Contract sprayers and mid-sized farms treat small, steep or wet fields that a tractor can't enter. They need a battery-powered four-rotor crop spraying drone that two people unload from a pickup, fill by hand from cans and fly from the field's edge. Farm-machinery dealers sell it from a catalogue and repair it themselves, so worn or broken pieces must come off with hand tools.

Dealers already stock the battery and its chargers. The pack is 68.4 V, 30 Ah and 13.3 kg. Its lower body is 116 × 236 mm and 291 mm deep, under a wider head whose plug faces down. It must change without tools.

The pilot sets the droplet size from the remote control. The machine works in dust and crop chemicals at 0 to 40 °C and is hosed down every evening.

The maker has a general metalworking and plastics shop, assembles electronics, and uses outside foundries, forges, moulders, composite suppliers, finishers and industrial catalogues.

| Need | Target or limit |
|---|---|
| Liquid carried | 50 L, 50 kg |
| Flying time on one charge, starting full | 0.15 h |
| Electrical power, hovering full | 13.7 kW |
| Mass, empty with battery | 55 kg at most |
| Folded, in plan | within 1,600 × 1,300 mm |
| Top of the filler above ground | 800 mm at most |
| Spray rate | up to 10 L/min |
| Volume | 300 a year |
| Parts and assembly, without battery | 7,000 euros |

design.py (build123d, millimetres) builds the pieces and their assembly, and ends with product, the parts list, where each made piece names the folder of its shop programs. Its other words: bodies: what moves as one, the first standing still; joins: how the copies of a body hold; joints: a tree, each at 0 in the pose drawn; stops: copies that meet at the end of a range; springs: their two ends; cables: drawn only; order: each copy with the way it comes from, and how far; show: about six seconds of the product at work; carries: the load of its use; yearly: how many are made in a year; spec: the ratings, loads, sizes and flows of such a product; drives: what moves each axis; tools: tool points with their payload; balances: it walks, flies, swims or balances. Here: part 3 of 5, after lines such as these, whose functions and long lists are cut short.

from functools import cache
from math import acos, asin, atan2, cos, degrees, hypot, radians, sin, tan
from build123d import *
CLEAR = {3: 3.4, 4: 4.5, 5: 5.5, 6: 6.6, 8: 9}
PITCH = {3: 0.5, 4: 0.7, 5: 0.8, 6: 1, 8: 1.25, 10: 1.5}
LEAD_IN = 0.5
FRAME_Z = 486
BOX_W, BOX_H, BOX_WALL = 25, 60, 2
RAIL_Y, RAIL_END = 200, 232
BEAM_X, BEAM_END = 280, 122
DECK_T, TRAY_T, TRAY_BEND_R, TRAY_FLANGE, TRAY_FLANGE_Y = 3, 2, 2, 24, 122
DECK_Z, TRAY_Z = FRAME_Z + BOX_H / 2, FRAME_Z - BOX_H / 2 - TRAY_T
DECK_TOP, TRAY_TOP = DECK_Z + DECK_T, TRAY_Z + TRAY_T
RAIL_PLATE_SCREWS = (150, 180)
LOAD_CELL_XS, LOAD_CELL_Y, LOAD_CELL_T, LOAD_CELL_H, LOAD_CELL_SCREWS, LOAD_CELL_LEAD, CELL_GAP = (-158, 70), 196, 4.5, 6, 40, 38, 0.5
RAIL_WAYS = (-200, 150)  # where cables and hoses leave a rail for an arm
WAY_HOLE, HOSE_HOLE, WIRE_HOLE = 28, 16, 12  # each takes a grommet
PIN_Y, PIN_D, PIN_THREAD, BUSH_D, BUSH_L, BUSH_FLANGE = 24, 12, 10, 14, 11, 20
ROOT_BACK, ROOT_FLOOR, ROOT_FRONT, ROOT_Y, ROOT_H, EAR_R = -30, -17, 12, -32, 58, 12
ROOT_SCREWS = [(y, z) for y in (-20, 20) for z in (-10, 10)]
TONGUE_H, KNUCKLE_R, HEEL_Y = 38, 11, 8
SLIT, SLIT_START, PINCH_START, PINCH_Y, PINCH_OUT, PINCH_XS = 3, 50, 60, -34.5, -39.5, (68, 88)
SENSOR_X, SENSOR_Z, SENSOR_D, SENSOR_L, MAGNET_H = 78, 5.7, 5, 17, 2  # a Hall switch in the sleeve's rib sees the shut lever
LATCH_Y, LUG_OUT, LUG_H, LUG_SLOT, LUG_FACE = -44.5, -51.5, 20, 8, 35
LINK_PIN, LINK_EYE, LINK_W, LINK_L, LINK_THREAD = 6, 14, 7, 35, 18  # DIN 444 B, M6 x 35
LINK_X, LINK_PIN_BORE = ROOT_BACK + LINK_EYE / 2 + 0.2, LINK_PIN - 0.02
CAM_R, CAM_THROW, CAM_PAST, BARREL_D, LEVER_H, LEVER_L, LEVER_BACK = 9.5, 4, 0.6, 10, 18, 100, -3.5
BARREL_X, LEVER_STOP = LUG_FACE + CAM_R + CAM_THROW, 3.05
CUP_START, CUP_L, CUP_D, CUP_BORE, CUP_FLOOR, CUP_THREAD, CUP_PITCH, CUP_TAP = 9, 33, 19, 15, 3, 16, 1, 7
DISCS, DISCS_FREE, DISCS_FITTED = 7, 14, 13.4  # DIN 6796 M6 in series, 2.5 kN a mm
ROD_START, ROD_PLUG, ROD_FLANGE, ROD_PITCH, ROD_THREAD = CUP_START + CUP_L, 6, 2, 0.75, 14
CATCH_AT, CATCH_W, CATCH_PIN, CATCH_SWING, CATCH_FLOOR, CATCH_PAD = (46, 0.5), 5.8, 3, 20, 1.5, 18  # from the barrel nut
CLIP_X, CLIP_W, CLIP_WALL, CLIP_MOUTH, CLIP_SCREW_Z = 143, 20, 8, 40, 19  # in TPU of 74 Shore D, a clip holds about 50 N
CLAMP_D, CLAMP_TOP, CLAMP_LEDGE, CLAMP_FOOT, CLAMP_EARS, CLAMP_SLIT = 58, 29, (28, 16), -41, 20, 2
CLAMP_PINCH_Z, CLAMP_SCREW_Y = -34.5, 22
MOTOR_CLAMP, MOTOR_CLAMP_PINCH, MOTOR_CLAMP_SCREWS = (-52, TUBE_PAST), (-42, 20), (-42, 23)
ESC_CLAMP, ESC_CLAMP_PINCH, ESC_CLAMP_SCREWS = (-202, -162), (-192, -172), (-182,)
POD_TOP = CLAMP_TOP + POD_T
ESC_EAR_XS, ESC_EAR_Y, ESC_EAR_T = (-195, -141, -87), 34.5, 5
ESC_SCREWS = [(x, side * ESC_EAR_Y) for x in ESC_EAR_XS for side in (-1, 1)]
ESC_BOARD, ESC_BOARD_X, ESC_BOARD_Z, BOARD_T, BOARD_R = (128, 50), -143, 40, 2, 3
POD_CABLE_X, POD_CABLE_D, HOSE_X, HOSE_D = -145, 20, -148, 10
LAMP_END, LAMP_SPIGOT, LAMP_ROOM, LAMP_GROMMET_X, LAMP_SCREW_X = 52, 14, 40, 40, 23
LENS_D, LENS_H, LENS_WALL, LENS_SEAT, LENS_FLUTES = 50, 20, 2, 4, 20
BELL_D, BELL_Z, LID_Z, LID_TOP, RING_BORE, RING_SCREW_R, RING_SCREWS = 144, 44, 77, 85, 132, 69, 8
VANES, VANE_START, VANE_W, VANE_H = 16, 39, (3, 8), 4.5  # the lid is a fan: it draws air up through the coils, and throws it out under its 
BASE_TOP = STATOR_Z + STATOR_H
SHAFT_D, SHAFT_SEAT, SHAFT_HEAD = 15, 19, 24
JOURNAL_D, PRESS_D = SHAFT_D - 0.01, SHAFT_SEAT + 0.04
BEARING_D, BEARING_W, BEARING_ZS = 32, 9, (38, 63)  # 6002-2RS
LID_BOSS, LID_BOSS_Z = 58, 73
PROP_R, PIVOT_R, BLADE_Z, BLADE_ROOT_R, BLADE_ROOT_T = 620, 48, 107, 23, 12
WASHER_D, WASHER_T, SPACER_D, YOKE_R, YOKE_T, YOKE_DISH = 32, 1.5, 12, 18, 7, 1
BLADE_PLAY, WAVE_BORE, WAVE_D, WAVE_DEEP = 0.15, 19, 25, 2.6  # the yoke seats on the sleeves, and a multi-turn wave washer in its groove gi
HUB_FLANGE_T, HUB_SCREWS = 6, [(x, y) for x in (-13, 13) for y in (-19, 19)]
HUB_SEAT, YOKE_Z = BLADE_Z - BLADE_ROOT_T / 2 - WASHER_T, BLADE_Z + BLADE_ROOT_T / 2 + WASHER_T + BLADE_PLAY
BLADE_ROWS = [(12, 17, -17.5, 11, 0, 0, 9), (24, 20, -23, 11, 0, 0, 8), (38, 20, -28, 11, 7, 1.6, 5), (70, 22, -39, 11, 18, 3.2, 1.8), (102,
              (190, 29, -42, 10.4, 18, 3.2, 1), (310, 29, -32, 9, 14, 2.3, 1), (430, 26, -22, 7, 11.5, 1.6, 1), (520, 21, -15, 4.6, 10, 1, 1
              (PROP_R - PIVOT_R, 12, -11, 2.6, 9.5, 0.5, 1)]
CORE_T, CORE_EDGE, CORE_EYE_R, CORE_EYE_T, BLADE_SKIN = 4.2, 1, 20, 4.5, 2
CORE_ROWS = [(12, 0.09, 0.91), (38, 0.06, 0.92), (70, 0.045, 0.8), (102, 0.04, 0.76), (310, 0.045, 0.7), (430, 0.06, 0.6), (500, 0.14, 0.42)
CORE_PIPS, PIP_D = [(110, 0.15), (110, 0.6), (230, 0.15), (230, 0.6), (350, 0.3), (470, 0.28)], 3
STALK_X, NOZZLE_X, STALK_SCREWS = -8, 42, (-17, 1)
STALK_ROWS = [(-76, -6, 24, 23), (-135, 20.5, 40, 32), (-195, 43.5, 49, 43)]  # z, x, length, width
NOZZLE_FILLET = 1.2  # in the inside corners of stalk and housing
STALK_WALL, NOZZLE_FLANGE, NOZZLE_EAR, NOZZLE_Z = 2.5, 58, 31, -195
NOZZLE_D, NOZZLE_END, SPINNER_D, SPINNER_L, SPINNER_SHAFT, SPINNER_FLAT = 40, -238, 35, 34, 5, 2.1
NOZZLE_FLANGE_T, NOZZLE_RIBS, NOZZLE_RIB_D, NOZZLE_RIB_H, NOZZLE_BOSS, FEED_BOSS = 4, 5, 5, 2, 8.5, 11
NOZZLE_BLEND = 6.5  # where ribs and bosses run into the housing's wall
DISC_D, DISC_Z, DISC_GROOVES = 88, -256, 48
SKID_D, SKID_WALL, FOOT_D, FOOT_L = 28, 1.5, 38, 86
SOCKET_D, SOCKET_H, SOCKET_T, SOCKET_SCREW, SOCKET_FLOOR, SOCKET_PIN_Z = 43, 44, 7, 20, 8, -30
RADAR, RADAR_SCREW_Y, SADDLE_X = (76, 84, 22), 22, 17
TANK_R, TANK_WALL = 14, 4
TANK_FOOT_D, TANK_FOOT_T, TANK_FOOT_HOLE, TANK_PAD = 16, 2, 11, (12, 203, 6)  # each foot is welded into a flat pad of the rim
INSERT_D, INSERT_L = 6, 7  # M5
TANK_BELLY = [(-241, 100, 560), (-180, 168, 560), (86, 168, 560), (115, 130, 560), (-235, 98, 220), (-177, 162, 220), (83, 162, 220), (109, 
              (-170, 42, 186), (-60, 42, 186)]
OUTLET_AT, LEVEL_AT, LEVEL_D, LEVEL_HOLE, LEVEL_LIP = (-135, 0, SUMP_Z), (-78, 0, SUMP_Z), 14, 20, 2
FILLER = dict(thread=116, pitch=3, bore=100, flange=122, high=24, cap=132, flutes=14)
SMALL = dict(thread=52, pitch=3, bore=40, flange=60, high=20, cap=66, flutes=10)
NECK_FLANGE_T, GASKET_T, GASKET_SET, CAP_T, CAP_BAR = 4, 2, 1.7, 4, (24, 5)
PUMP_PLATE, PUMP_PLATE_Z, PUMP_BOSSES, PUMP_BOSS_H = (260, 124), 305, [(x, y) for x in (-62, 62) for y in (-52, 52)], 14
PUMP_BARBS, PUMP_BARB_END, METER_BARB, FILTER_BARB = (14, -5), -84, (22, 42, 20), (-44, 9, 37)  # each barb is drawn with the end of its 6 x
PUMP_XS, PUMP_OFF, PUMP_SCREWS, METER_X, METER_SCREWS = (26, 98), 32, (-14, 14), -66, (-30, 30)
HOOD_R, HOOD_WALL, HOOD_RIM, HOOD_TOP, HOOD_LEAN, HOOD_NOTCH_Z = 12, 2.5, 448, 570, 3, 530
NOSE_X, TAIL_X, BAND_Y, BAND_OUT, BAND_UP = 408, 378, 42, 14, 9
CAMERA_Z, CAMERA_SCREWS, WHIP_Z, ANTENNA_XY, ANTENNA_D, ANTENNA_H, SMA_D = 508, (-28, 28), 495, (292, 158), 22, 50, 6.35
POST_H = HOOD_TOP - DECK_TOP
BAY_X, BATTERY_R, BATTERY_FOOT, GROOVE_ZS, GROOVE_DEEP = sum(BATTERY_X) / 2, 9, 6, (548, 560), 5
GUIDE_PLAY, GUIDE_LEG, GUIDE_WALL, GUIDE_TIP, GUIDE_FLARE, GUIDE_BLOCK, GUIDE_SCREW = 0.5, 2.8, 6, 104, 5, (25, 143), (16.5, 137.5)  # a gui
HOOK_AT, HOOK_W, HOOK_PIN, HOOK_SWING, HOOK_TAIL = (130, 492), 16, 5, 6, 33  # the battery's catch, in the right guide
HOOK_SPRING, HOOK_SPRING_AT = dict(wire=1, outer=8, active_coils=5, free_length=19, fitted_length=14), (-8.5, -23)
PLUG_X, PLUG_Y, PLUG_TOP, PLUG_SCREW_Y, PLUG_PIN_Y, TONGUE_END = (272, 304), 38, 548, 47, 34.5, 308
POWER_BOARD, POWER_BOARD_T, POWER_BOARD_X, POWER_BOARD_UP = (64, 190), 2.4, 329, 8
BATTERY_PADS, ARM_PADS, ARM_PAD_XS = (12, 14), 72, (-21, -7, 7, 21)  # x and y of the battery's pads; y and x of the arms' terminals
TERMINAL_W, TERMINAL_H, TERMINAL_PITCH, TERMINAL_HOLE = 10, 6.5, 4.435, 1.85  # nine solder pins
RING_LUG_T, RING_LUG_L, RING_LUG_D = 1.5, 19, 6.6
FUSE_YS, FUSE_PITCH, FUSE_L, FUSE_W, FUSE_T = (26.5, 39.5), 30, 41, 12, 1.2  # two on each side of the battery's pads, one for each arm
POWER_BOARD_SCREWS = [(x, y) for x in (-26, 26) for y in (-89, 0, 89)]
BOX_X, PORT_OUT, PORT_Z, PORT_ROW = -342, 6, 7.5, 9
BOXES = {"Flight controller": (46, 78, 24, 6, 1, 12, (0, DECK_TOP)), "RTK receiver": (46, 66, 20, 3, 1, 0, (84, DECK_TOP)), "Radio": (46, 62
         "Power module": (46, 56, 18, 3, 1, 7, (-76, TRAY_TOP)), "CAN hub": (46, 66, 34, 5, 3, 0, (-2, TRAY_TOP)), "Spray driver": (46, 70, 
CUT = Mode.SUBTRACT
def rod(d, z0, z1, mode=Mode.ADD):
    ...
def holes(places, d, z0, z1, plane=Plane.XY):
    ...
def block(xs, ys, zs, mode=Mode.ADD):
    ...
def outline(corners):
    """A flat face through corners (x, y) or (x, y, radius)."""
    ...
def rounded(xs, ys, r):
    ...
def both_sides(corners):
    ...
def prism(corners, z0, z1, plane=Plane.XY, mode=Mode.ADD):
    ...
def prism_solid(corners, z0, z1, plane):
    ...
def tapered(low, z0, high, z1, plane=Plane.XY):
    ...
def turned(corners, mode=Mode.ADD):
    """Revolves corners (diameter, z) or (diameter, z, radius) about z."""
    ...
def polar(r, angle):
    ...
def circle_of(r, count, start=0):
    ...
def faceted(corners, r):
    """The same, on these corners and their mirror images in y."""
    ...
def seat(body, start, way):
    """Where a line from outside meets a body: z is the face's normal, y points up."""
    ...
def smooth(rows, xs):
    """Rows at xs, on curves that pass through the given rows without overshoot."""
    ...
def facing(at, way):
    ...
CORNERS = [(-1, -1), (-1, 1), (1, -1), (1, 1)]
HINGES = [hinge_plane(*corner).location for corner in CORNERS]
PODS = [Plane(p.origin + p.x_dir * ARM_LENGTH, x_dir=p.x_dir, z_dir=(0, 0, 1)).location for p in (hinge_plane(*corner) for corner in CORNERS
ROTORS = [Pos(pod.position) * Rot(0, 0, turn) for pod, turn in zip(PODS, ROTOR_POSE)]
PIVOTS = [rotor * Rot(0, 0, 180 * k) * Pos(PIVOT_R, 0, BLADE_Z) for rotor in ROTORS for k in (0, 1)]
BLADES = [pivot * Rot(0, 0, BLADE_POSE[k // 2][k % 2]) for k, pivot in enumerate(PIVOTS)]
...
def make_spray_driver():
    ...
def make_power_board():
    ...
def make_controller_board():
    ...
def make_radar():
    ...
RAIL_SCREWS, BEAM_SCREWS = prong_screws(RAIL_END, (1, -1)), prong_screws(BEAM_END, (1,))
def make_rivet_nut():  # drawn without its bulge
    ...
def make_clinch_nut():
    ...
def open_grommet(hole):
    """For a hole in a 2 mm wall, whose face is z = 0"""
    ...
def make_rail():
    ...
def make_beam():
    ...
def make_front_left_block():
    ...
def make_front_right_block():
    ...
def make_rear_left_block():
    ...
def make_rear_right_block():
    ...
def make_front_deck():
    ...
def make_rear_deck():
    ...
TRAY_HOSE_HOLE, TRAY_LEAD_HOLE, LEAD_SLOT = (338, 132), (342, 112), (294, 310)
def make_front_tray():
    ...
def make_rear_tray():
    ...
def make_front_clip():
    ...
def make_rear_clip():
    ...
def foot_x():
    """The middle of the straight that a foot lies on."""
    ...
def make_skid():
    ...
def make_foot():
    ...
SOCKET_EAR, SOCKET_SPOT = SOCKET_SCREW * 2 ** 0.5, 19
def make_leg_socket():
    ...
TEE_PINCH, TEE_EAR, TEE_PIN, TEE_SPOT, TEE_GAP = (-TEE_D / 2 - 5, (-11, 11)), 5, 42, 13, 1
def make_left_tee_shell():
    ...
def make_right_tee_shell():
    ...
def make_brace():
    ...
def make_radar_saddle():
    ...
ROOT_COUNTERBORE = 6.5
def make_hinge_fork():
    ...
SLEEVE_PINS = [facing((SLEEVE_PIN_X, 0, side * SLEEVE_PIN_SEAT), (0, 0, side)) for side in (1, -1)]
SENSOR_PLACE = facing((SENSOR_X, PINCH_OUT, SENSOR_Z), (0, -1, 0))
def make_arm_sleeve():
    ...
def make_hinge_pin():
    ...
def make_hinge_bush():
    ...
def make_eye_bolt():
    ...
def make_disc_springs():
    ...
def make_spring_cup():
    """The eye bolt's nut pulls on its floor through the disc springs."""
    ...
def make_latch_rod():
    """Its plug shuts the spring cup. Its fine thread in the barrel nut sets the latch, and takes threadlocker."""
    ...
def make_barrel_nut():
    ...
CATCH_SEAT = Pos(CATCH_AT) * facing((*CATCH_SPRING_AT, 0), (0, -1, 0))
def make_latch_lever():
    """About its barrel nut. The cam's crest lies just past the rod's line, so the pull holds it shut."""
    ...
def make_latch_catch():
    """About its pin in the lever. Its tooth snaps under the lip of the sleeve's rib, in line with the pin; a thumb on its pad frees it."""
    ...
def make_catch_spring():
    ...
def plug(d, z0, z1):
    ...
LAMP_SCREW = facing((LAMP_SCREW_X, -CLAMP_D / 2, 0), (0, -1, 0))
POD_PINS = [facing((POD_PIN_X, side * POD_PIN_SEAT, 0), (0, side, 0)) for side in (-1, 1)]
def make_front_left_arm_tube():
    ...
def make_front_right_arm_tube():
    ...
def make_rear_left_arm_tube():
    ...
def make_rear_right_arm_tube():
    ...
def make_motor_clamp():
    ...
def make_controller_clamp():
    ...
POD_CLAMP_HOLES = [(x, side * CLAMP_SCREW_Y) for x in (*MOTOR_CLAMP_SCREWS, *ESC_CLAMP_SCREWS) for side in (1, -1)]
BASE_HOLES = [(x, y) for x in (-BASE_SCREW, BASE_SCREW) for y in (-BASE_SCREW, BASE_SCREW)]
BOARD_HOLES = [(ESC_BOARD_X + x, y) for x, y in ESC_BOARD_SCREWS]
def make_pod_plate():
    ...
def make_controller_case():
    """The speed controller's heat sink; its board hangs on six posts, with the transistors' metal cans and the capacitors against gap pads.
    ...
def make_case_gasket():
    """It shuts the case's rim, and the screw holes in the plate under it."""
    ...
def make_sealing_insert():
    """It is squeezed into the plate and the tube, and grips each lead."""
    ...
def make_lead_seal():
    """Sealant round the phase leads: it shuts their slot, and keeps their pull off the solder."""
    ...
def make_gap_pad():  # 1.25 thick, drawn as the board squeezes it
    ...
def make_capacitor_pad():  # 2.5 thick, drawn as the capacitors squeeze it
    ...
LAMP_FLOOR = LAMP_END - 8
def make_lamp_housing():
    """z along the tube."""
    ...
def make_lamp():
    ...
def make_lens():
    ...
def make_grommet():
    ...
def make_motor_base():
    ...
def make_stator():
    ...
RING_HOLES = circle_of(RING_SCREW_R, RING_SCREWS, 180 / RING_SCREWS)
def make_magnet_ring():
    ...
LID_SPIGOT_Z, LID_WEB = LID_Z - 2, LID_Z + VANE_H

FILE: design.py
def make_motor_lid():
    """It stands on the ring by its vanes, and their feet centre it."""
    with BuildPart() as p:
        turned([(RING_BORE - 6, LID_Z), (RING_BORE - 6, LID_SPIGOT_Z), (RING_BORE - 1, LID_SPIGOT_Z), (RING_BORE - 0.04, LID_SPIGOT_Z + LEAD_IN), (RING_BORE - 0.04, LID_Z), (BELL_D, LID_Z),
                (BELL_D, LID_WEB), (LID_BOSS, LID_WEB), (LID_BOSS, LID_Z)])
        with BuildSketch(Plane.XY.offset(LID_SPIGOT_Z)):
            with PolarLocations(0, VANES):
                add(outline(both_sides([(VANE_START, VANE_W[0] / 2, 1.2), (BELL_D / 2, VANE_W[1] / 2)])))
        extrude(amount=LID_WEB - LID_SPIGOT_Z, mode=Mode.INTERSECT)
        turned([(SHAFT_SEAT, LID_BOSS_Z), (LID_BOSS, LID_BOSS_Z), (LID_BOSS, LID_WEB), (BELL_D, LID_WEB), (BELL_D, LID_TOP - 1), (BELL_D - 2, LID_TOP), (SHAFT_SEAT + 1, LID_TOP),
                (SHAFT_SEAT, LID_TOP - LEAD_IN)])
        holes(RING_HOLES, CLEAR[3], LID_Z, LID_TOP)
        holes(HUB_SCREWS, 5, LID_BOSS_Z, LID_TOP)
    return p.part


SHAFT_END, SHAFT_HEAD_H, SHAFT_TAP = BEARING_ZS[0] + 0.8, 2.5, 14  # it ends short of the lower ring's face by more than the stack can scatter


def make_motor_shaft():
    top, seat_d = LID_TOP + SHAFT_HEAD_H, PRESS_D
    with BuildPart() as p:
        turned([(6, SHAFT_END), (SHAFT_D - 1, SHAFT_END), (JOURNAL_D, SHAFT_END + LEAD_IN), (JOURNAL_D, BASE_TOP), (seat_d - 1, BASE_TOP), (seat_d, BASE_TOP + LEAD_IN), (seat_d, LID_TOP),
                (SHAFT_HEAD - 0.05, LID_TOP), (SHAFT_HEAD - 0.05, top - LEAD_IN), (SHAFT_HEAD - 1, top), (0, top), (0, SHAFT_END + SHAFT_TAP), (6, SHAFT_END + SHAFT_TAP)])
    return p.part


def make_bearing_spacer():
    """Between the inner rings, so that the shaft's screw doesn't load the balls."""
    return ring(SHAFT_D + 0.1, SHAFT_SEAT, BEARING_ZS[0] + BEARING_W, BEARING_ZS[1])


# ---- Propeller ----

HUB_WAIST, HUB_POST = 10, (22, 8)


def dog_bone(z0, z1):
    with BuildSketch() as s:
        Rectangle(2 * PIVOT_R, 2 * HUB_WAIST)
        with Locations((-PIVOT_R, 0), (PIVOT_R, 0)):
            Circle(YOKE_R)
        fillet([v for v in s.vertices() if abs(abs(v.Y) - HUB_WAIST) < 0.01], 14)
    extrude(Plane.XY.offset(z0) * s.sketch, z1 - z0, (0, 0, 1))


def make_propeller_hub():
    with BuildPart() as p:
        dog_bone(LID_TOP, HUB_SEAT)
        prism(both_sides([(-PIVOT_R, YOKE_R - 0.5), (-15, 26, 20), (15, 26, 20), (PIVOT_R, YOKE_R - 0.5)]), LID_TOP, LID_TOP + HUB_FLANGE_T)
        prism(rounded((-HUB_POST[0], HUB_POST[0]), (-HUB_POST[1], HUB_POST[1]), 4), HUB_SEAT, YOKE_Z)
        rod(SHAFT_HEAD, LID_TOP, LID_TOP + SHAFT_HEAD_H + 0.5, CUT)
        holes(HUB_SCREWS, CLEAR[5], LID_TOP, HUB_SEAT)
        holes([(-PIVOT_R, 0), (PIVOT_R, 0)], 8, LID_TOP, HUB_SEAT)
    return p.part


def make_propeller_yoke():
    groove = ring(WAVE_BORE - 1, WAVE_D + 1, YOKE_Z, YOKE_Z + WAVE_DEEP)
    with BuildPart() as p:
        dog_bone(YOKE_Z, YOKE_Z + YOKE_T)
        holes([(-PIVOT_R, 0), (PIVOT_R, 0)], 8.2, YOKE_Z, YOKE_Z + YOKE_T)
        holes([(-PIVOT_R, 0), (PIVOT_R, 0)], 22, YOKE_Z + YOKE_T - YOKE_DISH, YOKE_Z + YOKE_T)
        with Locations((-PIVOT_R, 0), (PIVOT_R, 0)):
            add(groove, mode=CUT)
    return p.part


def blade_rows(core=False):
    first, last = BLADE_ROWS[0][0], (CORE_ROWS if core else BLADE_ROWS)[-1][0]
    xs = [first + (last - first) * (k / 24) ** 1.5 for k in range(25)]
    rows = smooth(BLADE_ROWS, xs)
    return [row + span[1:] for row, span in zip(rows, smooth(CORE_ROWS, xs))] if core else rows


def camber_point(row, f, hand):
    """The point of the camber line at a part f of the chord, and the blade's thickness there."""
    x, lead, trail, thick, pitch, camber, land = row[:7]
    y = lead + (trail - lead) * f
    return Vector(x, hand * y, y * tan(radians(pitch)) + 4 * camber * f * (1 - f)), land + (thick - land) * 3.08 * f ** 0.5 * (1 - f) ** 1.35


def blade_line(row, side, hand):
    """Points from the leading to the trailing edge of the blade or its core, on the upper face (1), the camber line (0) or the lower face (-1)."""
    core, least, points = row[7:], CORE_EDGE + 2 * BLADE_SKIN, []
    start, end = core or (0, 1)
    for f in (0, 0.04, 0.12, 0.3, 0.55, 0.8, 1):
        at, t = camber_point(row, start + (end - start) * f, hand)
        if core:
            t = CORE_EDGE + max(0, t - least) * (CORE_T - CORE_EDGE) / max(row[3] - least, CORE_T - CORE_EDGE)
        points.append(at + Vector(0, 0, side * t / 2))
    return points


def blade_spline(points):
    return Edge.make_spline(points, parameters=[0, 0.07, 0.16, 0.33, 0.56, 0.8, 1])


def aerofoil(rows, hand):
    lines = [(blade_line(row, 1, hand), blade_line(row, -1, hand)) for row in rows]
    return Solid.make_loft([Wire([blade_spline(upper), Edge.make_line(upper[-1], lower[-1]), blade_spline(lower), Edge.make_line(lower[0], upper[0])]) for upper, lower in lines])


def blade_eye(r, t, bore=SPACER_D + 0.25):
    flank, flare = t / 20, t / 60 if bore else 0
    with BuildPart() as p:
        turned([(bore + flare, -t / 2), (2 * r - flank, -t / 2), (2 * r, 0), (2 * r - flank, t / 2), (bore + flare, t / 2), *([(bore, 0)] if bore else [])])
        block((-2 * r, 0.25 - r), (-r, r), (-t, t), CUT)  # where the gate is cut off
    return p.part


@cache
def blade_body(hand):
    return blade_eye(BLADE_ROOT_R, BLADE_ROOT_T) + aerofoil(blade_rows(), hand)


def core_pips(hand):
    with BuildPart() as p:
        for row, (_, f) in zip(smooth(BLADE_ROWS, [x for x, _ in CORE_PIPS]), CORE_PIPS):
            with Locations(camber_point(row, f, hand)[0]):
                rod(PIP_D, -BLADE_ROOT_T, BLADE_ROOT_T)
    return p.part


def core_tips(hand):
    """The pips, as far as the blade's faces."""
    return [pip & blade_body(hand) for pip in core_pips(hand).solids()]


def blade_core(hand):
    eye, web, tips = blade_eye(CORE_EYE_R, CORE_EYE_T), aerofoil(blade_rows(True), hand), core_tips(hand)
    with BuildPart() as p:
        add([eye, web])
        add(tips)
    return p.part


def blade(hand):
    body, rooms = blade_body(hand), (blade_eye(CORE_EYE_R, CORE_EYE_T, 0), aerofoil(blade_rows(True), hand), core_pips(hand))
    with BuildPart() as p:
        add(body)
        for room in rooms:
            add(room, mode=CUT)
    return p.part


def make_ccw_core():
    return blade_core(1)


def make_cw_core():
    return blade_core(-1)


def make_ccw_blade():
    return blade(1)


def make_cw_blade():
    return blade(-1)


# ---- Nozzle ----

STALK_CHEEK, STALK_HEAD, STALK_LEAD_Z, STALK_LEAD_D = CLAMP_EARS / 2 + 5, (CLAMP_FOOT - 3.5, CLAMP_PINCH_Z + 6.5), -84, 7
FLANGE_T, FLANGE_DRAFT, BOSS_H = 4.5, 0.01, 9
FLANGE_SEAT, NOZZLE_HOLES = NOZZLE_Z + FLANGE_T - FLANGE_DRAFT * (NOZZLE_EAR - 4), [(0, -NOZZLE_EAR), (0, NOZZLE_EAR)]


def stalk_section(z, x, long, wide, inset):
    a, b, r, crown = long / 2 - inset, wide / 2 - inset, 0.38 * wide - inset, 0.025 * wide
    return (Plane.XY.offset(z) * outline([(x - a, 0), (x - a + crown, -b, r), (x + a - crown, -b, r), (x + a, 0), (x + a - crown, b, r), (x - a + crown, b, r)])).outer_wire()


def stalk_cores():
    """The stalk's room, which opens downward, and the gap of its fork."""
    top, half = CLAMP_FOOT + 150, CLAMP_EARS / 2
    fork = prism_solid([(-half, CLAMP_FOOT, NOZZLE_FILLET), (half, CLAMP_FOOT, NOZZLE_FILLET), (half + 1.8, top), (-half - 1.8, top)], -100, 100, Plane.YZ)
    room = Solid.make_loft([stalk_section(*row, STALK_WALL) for row in STALK_ROWS])
    return room.fillet(NOZZLE_FILLET, room.edges().group_by(Axis.Z)[-1]), fork


def nozzle_flange(x, z0, z1, draft=0.0):
    def ears(g):
        return both_sides([(x - 12 + g, 20), (x - 6.5 + g, NOZZLE_EAR + 7 - g, 6), (x + 6.5 - g, NOZZLE_EAR + 7 - g, 6), (x + 12 - g, 20)])

    add(Solid.make_loft([Wire.make_circle(NOZZLE_FLANGE / 2 - g, Plane((x, 0, z))) for g, z in ((0, z0), (draft, z1))], ruled=True))
    add(tapered(ears(0), z0, ears(draft), z1))


@cache
def stalk_moulding():
    edge, cores, (neck_z, neck_x, *_) = NOZZLE_EAR + 8, stalk_cores(), STALK_ROWS[0]
    with BuildPart() as p:
        nozzle_flange(NOZZLE_X, NOZZLE_Z, NOZZLE_Z + FLANGE_T)
        roof = [(0, NOZZLE_Z + FLANGE_T), *((side * edge, z) for side, z in ((1, NOZZLE_Z + FLANGE_T - FLANGE_DRAFT * edge), (1, NOZZLE_Z), (-1, NOZZLE_Z), (-1, NOZZLE_Z + FLANGE_T - FLANGE_DRAFT * edge)))]
        prism(roof, 0, 2 * NOZZLE_X, Plane.YZ, Mode.INTERSECT)
        add(Solid.make_loft([stalk_section(*row, 0) for row in STALK_ROWS]))
        extrude(Face(stalk_section(*STALK_ROWS[0], 0)), STALK_HEAD[0] + 1 - STALK_ROWS[0][0], (0, 0, 1))
        for side in (1, -1):
            low, high = (rounded((STALK_X - 16 + g, STALK_X + 18 - g), (STALK_HEAD[0] + g, STALK_HEAD[1] - g), 3) for g in (0, 0.25))
            add(tapered(low, 0, high, side * STALK_CHEEK, Plane.XZ))
        split(bisect_by=Plane.XZ)
        fillet(creases(p.part, True, 60), NOZZLE_FILLET)
        mirror(about=Plane.XZ)
        for side in (1, -1):
            low, high = (rounded((neck_x - 8.5 - g, neck_x + 8.5 + g), (neck_z + 3 - g, STALK_HEAD[0] - 0.4 + g), 2) for g in (0, 0.25))
            pocket = tapered(low, side * 1.25, high, side * STALK_CHEEK, Plane.XZ)
            add(pocket.fillet(NOZZLE_FILLET, pocket.edges().filter_by_position(Axis.Y, -2, 2)), mode=CUT)
        add(cores, mode=CUT)
        holes([(x, CLAMP_PINCH_Z) for x in STALK_SCREWS], CLEAR[5], -20, 20, Plane.XZ)
    return p.part


STALK_LEAD = facing((16, 0, STALK_LEAD_Z - 0.5), (1, 0, 0))


def make_stalk():
    moulding = stalk_moulding()
    with BuildPart() as p:
        add(moulding)
        holes([STALK_LEAD], STALK_LEAD_D, -15, 0)
        holes([(NOZZLE_X + x, y) for x, y in NOZZLE_HOLES], CLEAR[4], NOZZLE_Z, NOZZLE_Z + FLANGE_T)
    return p.part


BARB_X, BARB_TOP, SPINNER_FLOOR, SPINNER_SCREWS = -36, NOZZLE_Z + 18, NOZZLE_END + 4, [(0, -12.5), (0, 12.5)]
FEED_D, FEED_WALL, FEED_LEGS, FEED_ANGLE, FEED_R = 6, 0.5, (32, 36), 20, 18
SPINNER_BORE, SPINNER_WAY, FEED_HOLE, FEED_MOUTH = SPINNER_D + 0.2, SPINNER_SHAFT + 4, FEED_D + 0.1, FEED_D + 1


def nozzle_section():
    """The housing's flange, which is the section of its extrusion."""
    with BuildPart() as p:
        nozzle_flange(0, 0, NOZZLE_FLANGE_T)
        prism(rounded((BARB_X - 7, -BARB_X + 3), (-7, 7), 6), 0, NOZZLE_FLANGE_T)
        fillet(creases(p.part, True, 30), NOZZLE_FILLET)
    return p.faces().sort_by(Axis.Z)[0]


def make_nozzle_housing():
    """Holds the disc's motor and sheds its heat, and holds the feed tube over the disc's well."""
    with BuildPart() as p:
        extrude(Pos(0, 0, NOZZLE_Z) * nozzle_section(), NOZZLE_FLANGE_T, (0, 0, -1))
        for low, bosses in ((NOZZLE_END, False), (NOZZLE_Z - BOSS_H, True)):
            with BuildSketch(Plane.XY.offset(low)):
                Circle(NOZZLE_D / 2)
                with PolarLocations((NOZZLE_D - NOZZLE_RIB_D) / 2 + NOZZLE_RIB_H, NOZZLE_RIBS):
                    Circle(NOZZLE_RIB_D / 2)
                if bosses:
                    SlotCenterToCenter(2 * NOZZLE_EAR, NOZZLE_BOSS, 90)
                    SlotCenterPoint((BARB_X / 2, 0), (BARB_X, 0), FEED_BOSS)
                offset(amount=NOZZLE_BLEND)
                offset(amount=-NOZZLE_BLEND)
            extrude(amount=NOZZLE_Z - low)
        rod(SPINNER_BORE, SPINNER_FLOOR, NOZZLE_Z, CUT)
        rod(SPINNER_WAY, NOZZLE_END, SPINNER_FLOOR, CUT)
        holes(SPINNER_SCREWS, CLEAR[3], NOZZLE_END, SPINNER_FLOOR)
        holes(NOZZLE_HOLES, 4, NOZZLE_Z - BOSS_H, NOZZLE_Z)
        with Locations(facing((BARB_X, 0, NOZZLE_Z - BOSS_H), (0, 0, -1))):
            CounterSinkHole(FEED_HOLE / 2, FEED_MOUTH / 2, BOSS_H, 90)
    return p.part


def make_feed_tube():
    top = Vector(BARB_X, 0, BARB_TOP)
    knee = top - Vector(0, 0, FEED_LEGS[0])
    out, down = polar(FEED_LEGS[1], 90 - FEED_ANGLE)
    with BuildPart() as p:
        with BuildLine() as path:
            FilletPolyline(top, knee, knee + Vector(out, 0, -down), radius=FEED_R)
        with BuildSketch(Plane(top)):
            Circle(FEED_D / 2)
            Circle(FEED_D / 2 - FEED_WALL, mode=CUT)
        sweep(path=path.wire())
    return p.part


def make_spinner_motor():
    with BuildPart() as p:
        turned([(SPINNER_SHAFT + 0.05, 0), (SPINNER_D, 0), (SPINNER_D, SPINNER_L - 1), (SPINNER_D - 2, SPINNER_L), (0, SPINNER_L), (0, SPINNER_L - 3), (20.5, SPINNER_L - 3), (20.5, 8), (SPINNER_SHAFT + 0.05, 8)])
        holes(SPINNER_SCREWS, 3, 0, 6)
    return p.part


def make_spinner_rotor():
    end = DISC_Z - SPINNER_FLOOR
    with BuildPart() as p:
        turned([(0, end - 7), (4, end - 7), (4, end + 3), (SPINNER_SHAFT, end + 3), (SPINNER_SHAFT, 8), (20, 8), (20, SPINNER_L - 3.1), (0, SPINNER_L - 3.1)])
        block((SPINNER_FLAT, SPINNER_SHAFT), (-3, 3), (end + 3, end + 14), CUT)
    return p.part


DISC_T, DISC_RIM, DISC_WELL, DISC_HUB = 3, 7, 56, 12


def make_spray_disc():
    """The liquid falls into its well, and leaves by the grooves in its rim."""
    with BuildPart() as p:
        turned([(4.1, 0), (DISC_D, 0), (DISC_D - 0.2, 2), (DISC_WELL + 6, DISC_RIM), (DISC_WELL, DISC_RIM), (DISC_WELL - 6, DISC_T), (DISC_HUB, DISC_T), (DISC_HUB - 0.4, 12),
                (SPINNER_SHAFT + 0.25, 12), (SPINNER_SHAFT + 0.05, DISC_T), (4.1, DISC_T)])
        prism([(SPINNER_FLAT + 0.05, DISC_T), (4, DISC_T), (4, 12), (SPINNER_FLAT + 0.15, 12)], -2, 2, Plane.XZ)  # keys it to the shaft's flat
        groove = Plane.YZ.offset(DISC_WELL / 2 - 6) * outline([(-0.9, DISC_T), (0.9, DISC_T), (1.1, DISC_RIM + 1), (-1.1, DISC_RIM + 1)])
        with PolarLocations(0, DISC_GROOVES):
            add(Solid.extrude(groove, (DISC_D / 2, 0, 0)), mode=CUT)
    return p.part

# ---- Standard parts ----

HEADS = {"ISO4762": {3: (5.5, 3), 4: (7, 4), 5: (8.5, 5), 6: (10, 6), 8: (13, 8)}, "ISO7380": {3: (5.7, 1.65), 4: (7.6, 2.2), 5: (9.5, 2.75), 6: (10.5, 3.3)}, "TAPPING": {4.2: (8, 3.1)}}


@cache
def screw(name):
    kind, size = name.split()
    d, length = map(float, size.lstrip("M").split("x"))
    with BuildPart() as p:
        if kind == "ISO10642":
            top = 0
            turned([(0, -length), (d, -length), (d, -0.62 * d), (2.24 * d, 0), (0, 0)])
        else:
            head, top = HEADS[kind][d]
            crown = [(head, 0.9 * top), (0.9 * head, top)] if kind == "ISO4762" else [(head, 0.2 * top), (0.8 * head, 0.65 * top), (0.45 * head, top)]
            turned([(0, -length), (d, -length), (d, 0), (head, 0), *crown, (0, top)])
        prism(circle_of((0.46 if kind == "ISO4762" else 0.33) * d, 6), top - 0.4 * d, top, mode=CUT)
    return p.part


@cache
def lock_nut(d):
    flats, high, collar = {4: (7, 3.2, 5), 6: (10, 5.2, 7), 10: (16, 8.4, 11.4)}[d]
    with BuildPart() as p:
        prism(circle_of(flats / 3 ** 0.5, 6), 0, high)
        rod(0.9 * flats, high, collar)
        rod(d, 0, collar, CUT)
    return p.part


# ---- Places of the copies ----

DOWN, ALONG_X = Rot(180, 0, 0), Rot(0, 90, 0)
SIDES = (-1, 1)
RAILS = [Pos(0, -RAIL_Y, FRAME_Z) * DOWN, Pos(0, RAIL_Y, FRAME_Z)]
BEAMS = [end * Pos(BEAM_X, 0, FRAME_Z) * Rot(0, 0, -90) for end in ENDS]
PRONG_PLACES = [tube * at for tubes, screws in ((RAILS, RAIL_SCREWS), (BEAMS, BEAM_SCREWS)) for tube in tubes for at in screws]
REAR_PLATE_HOLES = [(x, side * RAIL_Y) for x in RAIL_PLATE_SCREWS for side in SIDES]
DECK_SCREW_PLACES = [Pos(x, y, DECK_TOP) for x, y in REAR_PLATE_HOLES + [(-BEAM_X, side * PLUG_SCREW_Y) for side in SIDES]]
PLATE_HOLES = REAR_PLATE_HOLES + [(sx * BEAM_X, sy * PLUG_SCREW_Y) for sx, sy in CORNERS]
LOAD_CELLS = [Pos(x, side * LOAD_CELL_Y, DECK_Z) * Rot(0, 0, 90 - 90 * side) for side in SIDES for x in LOAD_CELL_XS]
CLIPS = [Pos(sx * CLIP_X, sy * (RAIL_Y + BOX_W / 2), FRAME_Z) * turn for (sx, sy), turn in zip(CORNERS, (Rot(0, 0, 180), Rot(0, 0, 0), DOWN, Rot(0, 180, 0)))]
RIVETS = [*(Pos(x, y, DECK_Z) for x, y in PLATE_HOLES), *(at * Pos(side * LOAD_CELL_SCREWS / 2, 0) for at in LOAD_CELLS for side in SIDES), *(Pos(x, y, TRAY_TOP) * DOWN for x, y in PLATE_HOLES),
          *(at * facing((0, 0, side * CLIP_SCREW_Z), (0, 1, 0)) for at in CLIPS for side in SIDES)]
POSTS = [Pos(sx * POST_XY[0], sy * POST_XY[1], DECK_TOP) for sx, sy in CORNERS]
FEET = [Pos(sx * foot_x(), sy * leg_point(FOOT_D / 2).Y, FOOT_D / 2) * ALONG_X for sy in SIDES for sx in SIDES]
LEG_PINS = [socket * SOCKET_AXIS * Pos(0, 0, SOCKET_PIN_Z) * ALONG_X * Pos(0, 0, SOCKET_SPOT) for socket in SOCKET_PLACES]
TEE_PINCHES = [tee * facing((TEE_PINCH[0], -TEE_EAR, z), (0, -1, 0)) for tee in TEE_PLACES for z in TEE_PINCH[1]]
TEE_PINS = [tee * TEE_AXIS * facing((0, -TEE_SPOT, TEE_PIN), (0, -1, 0)) for tee in TEE_PLACES]
PUMP_FACE = seat(faceted(TANK_BELLY, TANK_R), (-600, 0, PUMP_PLATE_Z), (1, 0, 0))
PUMP_DECK = PUMP_FACE * Pos(0, 0, PUMP_BOSS_H)
PUMPS = [PUMP_DECK * Pos(x, 0, TRAY_T + PUMP_OFF) * Rot(-90, 0, 0) for x in PUMP_XS]
METER = PUMP_DECK * Pos(METER_X, METER_HOLES[0][1], TRAY_T)
UPRIGHT = [hinge * Pos(0, PIN_Y) * (Rot(0, 0, 0) if Plane(hinge).z_dir.Z > 0 else DOWN) for hinge in HINGES]
LINKS, BARRELS = ([hinge * Pos(x, LATCH_Y) for hinge in HINGES] for x in (LINK_X, BARREL_X))
LAMPS = [pod * Plane.YZ.location for pod in PODS]
CUPS, RODS = ([link * Pos(x, 0) * ALONG_X for link in LINKS] for x in (CUP_START, ROD_START))
CATCHES = [barrel * Pos(CATCH_AT) for barrel in BARRELS]
GUIDES = [Pos(BAY_X, 0, TRAY_TOP) * end for end in ENDS]
GUIDE_SCREWS = [guide * Pos(*at, z) * turn for z, turn in ((GUIDE_H + DECK_T, Rot(0, 0, 0)), (-TRAY_T, DOWN)) for guide in GUIDES for at in GUIDE_HOLES]
HOOK_PLACE = Pos(BAY_X, *HOOK_AT) * Plane.YZ.location
HOOK_SEAT = HOOK_PLACE * Pos(HOOK_SPRING_AT) * ALONG_X
INSERTS = [*(at * Pos(0, 0, TANK_FOOT_T) for at in TANK_FEET), *(PUMP_DECK * Pos(at) for at in PUMP_BOSSES)]
AERIALS = [ENDS[0] * at for at in WHIP_SEATS + ANTENNA_SEATS]
CLINCHES = [end * at * Pos(0, 0, -HOOD_WALL - TRAY_T) * DOWN for end, tip in zip(ENDS, (NOSE_X, TAIL_X)) for at in hood_screw_seats(tip)]
WAY_GROMMETS = [rail * facing((x, -BOX_W / 2, 0), (0, -1, 0)) for rail in RAILS for x in RAIL_WAYS]
WIRE_GROMMETS = [*(Pos(x + LOAD_CELL_LEAD, side * RAIL_Y, DECK_Z) for side in SIDES for x in LOAD_CELL_XS), Pos(*TRAY_LEAD_HOLE, TRAY_TOP)]
BARBS = [*(OUTLET_PLACE * facing((FILTER_BARB[0], side * FILTER_BARB[1], FILTER_BARB[2]), (-1, 0, 0)) for side in SIDES), *(pump * Pos(0, y, PUMP_BARB_END) * DOWN for pump in PUMPS for y in PUMP_BARBS),
         *(METER * facing((side * METER_BARB[0], end * METER_BARB[1], METER_BARB[2]), (0, end, 0)) for side in SIDES for end in SIDES)]
POWER_BOARD_PLACE = Pos(POWER_BOARD_X, 0, TRAY_Z + POWER_BOARD_UP)
TERMINALS = [POWER_BOARD_PLACE * Pos(x, side * ARM_PADS, POWER_BOARD_T) * Rot(0, 0, 90 - 90 * side) for side in SIDES for x in ARM_PAD_XS]
FUSES = [POWER_BOARD_PLACE * Pos(0, side * y, POWER_BOARD_T + TERMINAL_H) for side in SIDES for y in FUSE_YS]
FUSE_TERMINALS = [at * Pos(end * FUSE_PITCH / 2, 0, -TERMINAL_H) for at in FUSES for end in SIDES]
BOX_PLACES = {name: Pos(BOX_X, *box[-1]) for name, box in BOXES.items()}
CW, CCW = (0, 3), (1, 2)

if __name__ == "__main__":
    rail, beam, front_clip, rear_clip = make_rail(), make_beam(), make_front_clip(), make_rear_clip()
    load_cell, post, post_washer, rivet_nut = make_load_cell(), make_hood_post(), ring(6.4, 12, 0, 1.6), make_rivet_nut()
    skid, foot, socket, brace, saddle, radar = make_skid(), make_foot(), make_leg_socket(), make_brace(), make_radar_saddle(), make_radar()
    small_neck, small_gasket, tank_boss, pump, pump_rotor = make_small_neck(), make_small_gasket(), make_tank_boss(), make_pump(), make_pump_rotor()
    fork, sleeve, pin, bush = make_hinge_fork(), make_arm_sleeve(), make_hinge_pin(), make_hinge_bush()
    eye_bolt, barrel, lever, latch_pin = make_eye_bolt(), make_barrel_nut(), make_latch_lever(), plug(LINK_PIN, 0, LUG_H)
    sensor, magnet, cup, disc_springs = plug(SENSOR_D, -0.3 - SENSOR_L, -0.3), plug(SENSOR_D, 0, MAGNET_H), make_spring_cup(), make_disc_springs()
    catch, catch_spring, catch_pin, guide = make_latch_catch(), make_catch_spring(), plug(CATCH_PIN, 0, LEVER_H), make_battery_guide()
    tank_foot, insert, terminal, ring_lug, fuse = make_tank_foot(), ring(5, INSERT_D, -INSERT_L, 0), make_terminal(), make_ring_lug(), make_fuse()
    case_gasket, sealing_insert, capacitor_pad, wave_washer = make_case_gasket(), make_sealing_insert(), make_capacitor_pad(), ring(WAVE_BORE, WAVE_D, 0, WAVE_DEEP + BLADE_PLAY)
    motor_clamp, esc_clamp, pod_plate, case, esc_board = make_motor_clamp(), make_controller_clamp(), make_pod_plate(), make_controller_case(), make_controller_board()
    lamp_housing, lamp, lens, grommet = make_lamp_housing(), make_lamp(), make_lens(), make_grommet()
    base, stator, magnet_ring, lid, shaft = make_motor_base(), make_stator(), make_magnet_ring(), make_motor_lid(), make_motor_shaft()
    outer_ring, inner_ring, shaft_washer = ring(20.5, BEARING_D, 0, BEARING_W), ring(SHAFT_D, 20.4, 0, BEARING_W), ring(6.4, 20, -3, 0)
    hub, yoke, cw_blade, ccw_blade, cw_core, ccw_core = make_propeller_hub(), make_propeller_yoke(), make_cw_blade(), make_ccw_blade(), make_cw_core(), make_ccw_core()
    washer, spacer = ring(SPACER_D + 0.1, WASHER_D, 0, WASHER_T), ring(8.1, SPACER_D, 0, YOKE_Z - HUB_SEAT)
    stalk, nozzle, spinner, spinner_rotor, disc = make_stalk(), make_nozzle_housing(), make_spinner_motor(), make_spinner_rotor(), make_spray_disc()
    left_shell, right_shell, feed_tube, gap_pad = make_left_tee_shell(), make_right_tee_shell(), make_feed_tube(), make_gap_pad()
    antenna, whip, sma_nut, camera_lamp, standoff = make_rtk_antenna(), make_whip_antenna(), make_sma_nut(), make_camera_lamp(), ring(3, 4.2, 0, POWER_BOARD_UP)
    latch_rod, bearing_spacer, lead_seal, clinch_nut = make_latch_rod(), make_bearing_spacer(), make_lead_seal(), make_clinch_nut()
    way_grommet, hose_grommet, wire_grommet = open_grommet(WAY_HOLE), open_grommet(HOSE_HOLE), open_grommet(WIRE_HOLE)
    hose_clamp, feed_clamp = make_hose_clamp(), ring(FEED_D, HOSE_D + 1.4, -10, 0)  # the feed tube's clamp is drawn with the hose's end in it
    assembly = Compound(children=[
        *[at * rail for at in RAILS],  # Rail
        *[at * beam for at in BEAMS],  # Beam
        CORNER_PLACES[0] * make_front_left_block(),  # Front left block-1
        CORNER_PLACES[1] * make_front_right_block(),  # Front right block-1
        CORNER_PLACES[2] * make_rear_left_block(),  # Rear left block-1
        CORNER_PLACES[3] * make_rear_right_block(),  # Rear right block-1
        *[at * screw("ISO7380 M5x12") for at in PRONG_PLACES],  # Frame screw
        *[at * rivet_nut for at in RIVETS],  # Rivet nut
        *[at * way_grommet for at in WAY_GROMMETS],  # Rail grommet
        *[at * wire_grommet for at in WIRE_GROMMETS],  # Lead grommet
        *[Pos(-TRAY_HOSE_HOLE[0], side * TRAY_HOSE_HOLE[1], TRAY_TOP) * hose_grommet for side in SIDES],  # Hose grommet
        *[at * clinch_nut for at in CLINCHES],  # Clinch nut
        Pos(0, 0, DECK_Z) * ENDS[0] * make_front_deck(),  # Front deck-1
        Pos(0, 0, DECK_Z) * make_rear_deck(),  # Rear deck-1
        Pos(0, 0, TRAY_Z) * ENDS[0] * make_front_tray(),  # Front tray-1
        Pos(0, 0, TRAY_Z) * make_rear_tray(),  # Rear tray-1
        *[at * screw("ISO7380 M4x12") for at in DECK_SCREW_PLACES],  # Deck screw
        *[Pos(x, y, TRAY_Z) * DOWN * screw("ISO7380 M4x10") for x, y in PLATE_HOLES],  # Tray screw
        *[Pos(sx * SOCKET_HOLES[0][0], sy * SOCKET_HOLES[0][1], DECK_TOP) * screw("ISO7380 M6x12") for sx, sy in CORNERS],  # Corner screw
        *[at * post for at in POSTS],  # Hood post
        *[at * guide for at in GUIDES],  # Battery guide
        *[at * screw("TAPPING 4.2x13") for at in GUIDE_SCREWS],  # Guide screw
        HOOK_PLACE * make_battery_catch(),  # Battery catch-1
        HOOK_PLACE * Pos(0, 0, -GUIDE_BLOCK[0]) * plug(HOOK_PIN, 0, 2 * GUIDE_BLOCK[0]),  # Battery catch pin-1
        HOOK_SEAT * make_battery_spring(),  # Battery spring-1
        *[at * load_cell for at in LOAD_CELLS],  # Load cell
        *[at * Pos(side * LOAD_CELL_SCREWS / 2, 0, LOAD_CELL_T) * screw("ISO7380 M4x12") for at in LOAD_CELLS for side in SIDES],  # Load cell screw
        *[at * front_clip for at in CLIPS[:2]],  # Front clip
        *[at * rear_clip for at in CLIPS[2:]],  # Rear clip
        *[at * facing((0, CLIP_WALL, side * CLIP_SCREW_Z), (0, 1, 0)) * screw("ISO7380 M4x16") for at in CLIPS for side in SIDES],  # Clip screw
        *[at * skid for at in ENDS],  # Skid
        *[at * foot for at in FEET],  # Foot
        *[at * socket for at in SOCKET_PLACES],  # Leg socket
        *[at * screw("ISO4762 M5x40") for at in LEG_PINS],  # Leg bolt
        *[at * Pos(0, side * SOCKET_EAR, -SOCKET_T) * DOWN * screw("ISO4762 M6x20") for at in SOCKET_PLACES for side in SIDES],  # Socket screw
        *[at * left_shell for at in TEE_PLACES],  # Left tee shell
        *[at * right_shell for at in TEE_PLACES],  # Right tee shell
        *[at * screw("ISO4762 M4x16") for at in TEE_PINCHES],  # Tee screw
        *[at * Pos(0, 0, -2 * TEE_EAR) * DOWN * lock_nut(4) for at in TEE_PINCHES],  # Tee nut
        *[at * screw("ISO4762 M4x35") for at in TEE_PINS],  # Brace screw
        *[at * Pos(0, 0, -2 * TEE_SPOT) * DOWN * lock_nut(4) for at in TEE_PINS],  # Brace nut
        *[at * brace for at in BRACE_PLACES],  # Brace
        *[at * turn * saddle for at in BRACE_PLACES for turn in ENDS],  # Radar saddle
        *[at * Pos(SADDLE_X, 0, 0) * ALONG_X * radar for at in BRACE_PLACES],  # Radar
        *[at * facing((-SADDLE_X, side * RADAR_SCREW_Y, 0), (-1, 0, 0)) * screw("ISO7380 M4x40") for at in BRACE_PLACES for side in SIDES],  # Radar screw
        make_tank(),  # Tank-1
        FILLER_PLACE * make_filler_neck(),  # Filler neck-1
        FILLER_PLACE * Pos(0, 0, FILLER["high"]) * make_strainer(),  # Strainer-1
        FILLER_PLACE * Pos(0, 0, FILLER["high"] + GASKET_SET - GASKET_T) * make_filler_gasket(),  # Filler gasket-1
        FILLER_PLACE * make_filler_cap(),  # Filler cap-1
        FILLER_PLACE * Pos(0, 0, BREATHER_Z) * make_breather(),  # Breather-1
        *[at * small_neck for at in (VENT_PLACE, OUTLET_PLACE)],  # Small neck
        *[at * Pos(0, 0, SMALL["high"] + GASKET_SET - GASKET_T) * small_gasket for at in (VENT_PLACE, OUTLET_PLACE)],  # Small gasket
        VENT_PLACE * make_small_cap(),  # Small cap-1
        OUTLET_PLACE * make_outlet_filter(),  # Outlet filter-1
        Pos(LEVEL_AT) * DOWN * make_level_seal(),  # Level seal-1
        Pos(LEVEL_AT) * DOWN * Pos(0, 0, LEVEL_LIP) * make_level_switch(),  # Level switch-1
        *[PUMP_FACE * Pos(at) * tank_boss for at in PUMP_BOSSES],  # Tank boss
        *[at * tank_foot for at in TANK_FEET],  # Tank foot
        *[at * insert for at in INSERTS],  # Tank insert
        *[at * Pos(0, 0, CELL_GAP) * DOWN * screw("ISO7380 M5x12") for at in LOAD_CELLS],  # Tank screw
        PUMP_DECK * make_pump_plate(),  # Pump plate-1
        *[PUMP_DECK * Pos(*at, TRAY_T) * screw("ISO7380 M5x8") for at in PUMP_BOSSES],  # Pump plate screw
        *[at * pump for at in PUMPS],  # Pump
        *[at * pump_rotor for at in PUMPS],  # Pump rotor
        METER * make_flowmeter(),  # Flowmeter-1
        *[PUMP_DECK * Pos(at) * DOWN * screw("ISO7380 M4x10") for at in PUMP_HOLES + METER_HOLES],  # Pump screw
        *[at * Pos(0, 0, -8) * hose_clamp for at in BARBS],  # Hose clamp
        ENDS[0] * make_front_hood(),  # Front hood-1
        make_rear_hood(),  # Rear hood-1
        *[end * at * screw("ISO7380 M4x8") for end, tip in zip(ENDS, (NOSE_X, TAIL_X)) for at in hood_screw_seats(tip)],  # Hood screw
        *[at * Pos(0, 0, POST_H) * post_washer for at in POSTS],  # Post washer
        *[at * Pos(0, 0, POST_H + 1.6) * screw("ISO7380 M6x12") for at in POSTS],  # Post screw
        *[at * antenna for at in AERIALS[2:]],  # RTK antenna
        *[at * whip for at in AERIALS[:2]],  # Whip antenna
        *[at * Pos(0, 0, -HOOD_WALL) * DOWN * sma_nut for at in AERIALS],  # Antenna nut
        ENDS[0] * CAMERA_SEAT * make_camera(),  # Camera-1
        *[ENDS[0] * CAMERA_SEAT * Pos(side * 32, 0, 21) * camera_lamp for side in SIDES],  # Camera lamp
        *[ENDS[0] * CAMERA_SEAT * Pos(x, 0, -HOOD_WALL) * DOWN * screw("ISO7380 M3x8") for x in CAMERA_SCREWS],  # Camera screw
        BOX_PLACES["Flight controller"] * make_flight_controller(),  # Flight controller-1
        BOX_PLACES["RTK receiver"] * make_rtk_receiver(),  # RTK receiver-1
        BOX_PLACES["Radio"] * make_radio(),  # Radio-1
        BOX_PLACES["Power module"] * make_power_module(),  # Power module-1
        BOX_PLACES["CAN hub"] * make_can_hub(),  # CAN hub-1
        BOX_PLACES["Spray driver"] * make_spray_driver(),  # Spray driver-1
        POWER_BOARD_PLACE * make_power_board(),  # Power board-1
        *[Pos(POWER_BOARD_X + x, y, TRAY_Z) * standoff for x, y in POWER_BOARD_SCREWS],  # Standoff
        *[POWER_BOARD_PLACE * Pos(*at, POWER_BOARD_T) * screw("ISO7380 M3x8") for at in POWER_BOARD_SCREWS],  # Power board screw
        *[at * terminal for at in TERMINALS + FUSE_TERMINALS],  # Arm terminal
        *[at * Pos(0, 0, TERMINAL_H) * ring_lug for at in TERMINALS],  # Ring lug
        *[at * Pos(0, 0, TERMINAL_H + RING_LUG_T) * screw("ISO7380 M5x6") for at in TERMINALS],  # Terminal screw
        *[at * fuse for at in FUSES],  # Arm fuse
        *[at * Pos(0, 0, TERMINAL_H + FUSE_T) * screw("ISO7380 M5x6") for at in FUSE_TERMINALS],  # Fuse screw
        make_battery_socket(),  # Battery socket-1
        *[Pos(BEAM_X, side * PLUG_SCREW_Y, DECK_TOP + 5) * screw("ISO7380 M4x16") for side in SIDES],  # Battery socket screw
        make_battery(),  # Battery-1
        Pos(HANDLE_X, 0, HANDLE_Z) * make_battery_handle(),  # Battery handle-1
        *[at * fork for at in HINGES],  # Hinge fork
        *[at * facing((ROOT_FLOOR - ROOT_COUNTERBORE, y, z), (1, 0, 0)) * screw("ISO4762 M6x16") for at in HINGES for y, z in ROOT_SCREWS],  # Fork screw
        *[at * SENSOR_PLACE * sensor for at in HINGES],  # Lock sensor
        *[at * SENSOR_PLACE * Pos(0, 0, 0.1) * magnet for at in HINGES],  # Lock magnet
        *[at * sleeve for at in HINGES],  # Arm sleeve
        *[at * turn * Pos(0, 0, TONGUE_H / 2) * bush for at in UPRIGHT for turn in (Rot(0, 0, 0), DOWN)],  # Hinge bush
        *[at * pin for at in UPRIGHT],  # Hinge pin
        *[at * Pos(0, 0, -ROOT_H / 2) * DOWN * lock_nut(PIN_THREAD) for at in UPRIGHT],  # Hinge nut
        *[at * Pos(x, PINCH_Y, LUG_H / 2) * screw("ISO4762 M4x20") for at in HINGES for x in PINCH_XS],  # Sleeve screw
        *[at * seat * screw("ISO7380 M5x6") for at in HINGES for seat in SLEEVE_PINS],  # Root screw
        *[at * Pos(0, 0, -LUG_H / 2) * latch_pin for at in LINKS],  # Latch pin
        *[at * eye_bolt for at in LINKS],  # Eye bolt
        *[at * cup for at in CUPS],  # Spring cup
        *[at * Pos(0, 0, CUP_FLOOR) * disc_springs for at in CUPS],  # Disc springs
        *[at * Pos(0, 0, CUP_FLOOR + DISCS_FITTED) * lock_nut(6) for at in CUPS],  # Latch nut
        *[at * latch_rod for at in RODS],  # Latch rod
        *[at * barrel for at in BARRELS],  # Barrel nut
        *[at * lever for at in BARRELS],  # Latch lever
        *[at * catch for at in CATCHES],  # Latch catch
        *[at * Pos(0, 0, -LEVER_H / 2) * catch_pin for at in CATCHES],  # Catch pin
        *[at * CATCH_SEAT * catch_spring for at in BARRELS],  # Catch spring
        PODS[0] * make_front_left_arm_tube(),  # Front left arm tube-1
        PODS[1] * make_front_right_arm_tube(),  # Front right arm tube-1
        PODS[2] * make_rear_left_arm_tube(),  # Rear left arm tube-1
        PODS[3] * make_rear_right_arm_tube(),  # Rear right arm tube-1
        *[at * motor_clamp for at in PODS],  # Motor clamp
        *[at * esc_clamp for at in PODS],  # Controller clamp
        *[at * facing((x, -CLAMP_EARS / 2, CLAMP_PINCH_Z), (0, -1, 0)) * screw("ISO4762 M5x20") for at in PODS for x in MOTOR_CLAMP_PINCH + ESC_CLAMP_PINCH],  # Clamp screw
        *[at * seat * screw("ISO7380 M4x6") for at in PODS for seat in POD_PINS],  # Locating screw
        *[at * pod_plate for at in PODS],  # Pod plate
        *[at * Pos(x, y, POD_TOP) * screw("ISO10642 M4x12") for at in PODS for x, y in POD_CLAMP_HOLES],  # Pod screw
        *[at * case for at in PODS],  # Controller case
        *[at * gap_pad for at in PODS],  # Gap pad
        *[at * capacitor_pad for at in PODS],  # Capacitor pad
        *[at * Pos(0, 0, POD_TOP) * case_gasket for at in PODS],  # Case gasket
        *[at * Pos(POD_CABLE_X, 0) * sealing_insert for at in PODS],  # Sealing insert
        *[at * lead_seal for at in PODS],  # Lead seal
        *[at * Pos(x, y, POD_TOP + ESC_EAR_T) * screw("ISO4762 M3x10") for at in PODS for x, y in ESC_SCREWS],  # Case screw
        *[at * Pos(ESC_BOARD_X, 0, ESC_BOARD_Z) * esc_board for at in PODS],  # Controller board
        *[at * Pos(x, y, ESC_BOARD_Z) * DOWN * screw("ISO7380 M3x6") for at in PODS for x, y in BOARD_HOLES],  # Board screw
        *[at * lamp_housing for at in LAMPS],  # Lamp housing
        *[at * Pos(0, 0, LAMP_FLOOR + 2) * lamp for at in LAMPS],  # Lamp
        *[at * Pos(0, 0, LAMP_END - LENS_SEAT) * lens for at in LAMPS],  # Lens
        *[at * LAMP_SCREW * screw("ISO7380 M3x10") for at in PODS],  # Lamp screw
        *[at * Pos(LAMP_GROMMET_X, 0, (1 - CLAMP_D) / 2) * DOWN * grommet for at in PODS[2:]],  # Grommet
        *[at * base for at in PODS],  # Motor base
        *[at * Pos(x, y, CLAMP_TOP) * DOWN * screw("ISO4762 M5x10") for at in PODS for x, y in BASE_HOLES],  # Base screw
        *[at * stator for at in PODS],  # Stator
        *[at * Pos(0, 0, z) * outer_ring for at in PODS for z in BEARING_ZS],  # Bearing outer ring
        *[at * Pos(0, 0, z) * inner_ring for at in PODS for z in BEARING_ZS],  # Bearing inner ring
        *[at * bearing_spacer for at in PODS],  # Bearing spacer
        *[at * magnet_ring for at in ROTORS],  # Magnet ring
        *[at * lid for at in ROTORS],  # Motor lid
        *[at * Pos(x, y, LID_TOP) * screw("ISO7380 M3x16") for at in ROTORS for x, y in RING_HOLES],  # Ring screw
        *[at * shaft for at in ROTORS],  # Motor shaft
        *[at * Pos(0, 0, BEARING_ZS[0]) * shaft_washer for at in ROTORS],  # Shaft washer
        *[at * Pos(0, 0, BEARING_ZS[0] - 3) * DOWN * screw("ISO7380 M6x16") for at in ROTORS],  # Shaft screw
        *[at * hub for at in ROTORS],  # Propeller hub
        *[at * Pos(x, y, LID_TOP + HUB_FLANGE_T) * screw("ISO4762 M5x14") for at in ROTORS for x, y in HUB_SCREWS],  # Hub screw
        *[at * Pos(0, 0, HUB_SEAT - BLADE_Z) * spacer for at in PIVOTS],  # Blade sleeve
        *[at * Pos(0, 0, z - BLADE_Z) * washer for at in PIVOTS for z in (HUB_SEAT, BLADE_Z + BLADE_ROOT_T / 2)],  # Blade washer
        *[at * Pos(0, 0, BLADE_ROOT_T / 2 + WASHER_T) * wave_washer for at in PIVOTS],  # Wave washer
        *[BLADES[2 * k + i] * cw_blade for k in CW for i in (0, 1)],  # CW blade
        *[BLADES[2 * k + i] * ccw_blade for k in CCW for i in (0, 1)],  # CCW blade
        *[BLADES[2 * k + i] * cw_core for k in CW for i in (0, 1)],  # CW core
        *[BLADES[2 * k + i] * ccw_core for k in CCW for i in (0, 1)],  # CCW core
        *[at * yoke for at in ROTORS],  # Propeller yoke
        *[at * Pos(0, 0, YOKE_Z + YOKE_T - YOKE_DISH - BLADE_Z) * screw("ISO4762 M8x35") for at in PIVOTS],  # Blade bolt
        *[at * stalk for at in PODS[2:]],  # Stalk
        *[at * facing((x, -STALK_CHEEK, CLAMP_PINCH_Z), (0, -1, 0)) * screw("ISO4762 M5x30") for at in PODS[2:] for x in STALK_SCREWS],  # Stalk screw

        *[at * nozzle for at in NOZZLES],  # Nozzle housing
        *[at * feed_tube for at in NOZZLES],  # Feed tube
        *[at * Pos(BARB_X, 0, BARB_TOP) * feed_clamp for at in NOZZLES],  # Feed clamp
        *[at * Pos(x, y, FLANGE_SEAT) * screw("ISO7380 M4x12") for at in NOZZLES for x, y in NOZZLE_HOLES],  # Nozzle screw
        *[at * Pos(0, 0, SPINNER_FLOOR) * spinner for at in NOZZLES],  # Disc motor
        *[at * Pos(0, 0, SPINNER_FLOOR) * spinner_rotor for at in NOZZLES],  # Disc motor rotor
        *[at * Pos(x, y, NOZZLE_END) * DOWN * screw("ISO7380 M3x8") for at in NOZZLES for x, y in SPINNER_SCREWS],  # Disc motor screw
        *[at * Pos(0, 0, DISC_Z) * disc for at in NOZZLES],  # Spray disc
        *[at * Pos(0, 0, DISC_Z) * DOWN * lock_nut(4) for at in NOZZLES],  # Disc nut
    ])


# ---- The product ----

def copies(name, count, group=0):
    """The names of one group of a piece's copies, count to a group."""
    return [f"{name}-{group * count + i + 1}" for i in range(count)]


def each(group, **counts):
    return [copy for name, count in counts.items() for copy in copies(name.replace("_", " "), count, group)]


def point(place, *xyz):
    return [round(v, 3) for v in (place * Pos(*xyz)).position]


def way(place, *xyz):
    return [round(v, 5) for v in (place * Pos(*xyz)).position - place.position]


def made(name, material, finish, **more):
    return {name: {"folder": name.lower().replace(" ", "_"), "material": material, "finish": finish, **more}}


def unit(name, bought, finish, material, grams, **more):
    return {name: {"bought": bought, "finish": finish, "material": material, "grams": grams, **more}}


def thread(d, start, end, male=False, pitch=None):
    return {"male": male, "d": d, "pitch": pitch or PITCH[d], "from": list(start), "to": list(end)}


def neck_thread(neck, male):
    return [thread(neck["thread"], (0, 0, NECK_FLANGE_T + 1.5 * neck["pitch"] if male else CAP_RIM), (0, 0, neck["high"] if male else cap_levels(neck)[0] - 1.5 * neck["pitch"]), male, neck["pitch"])]
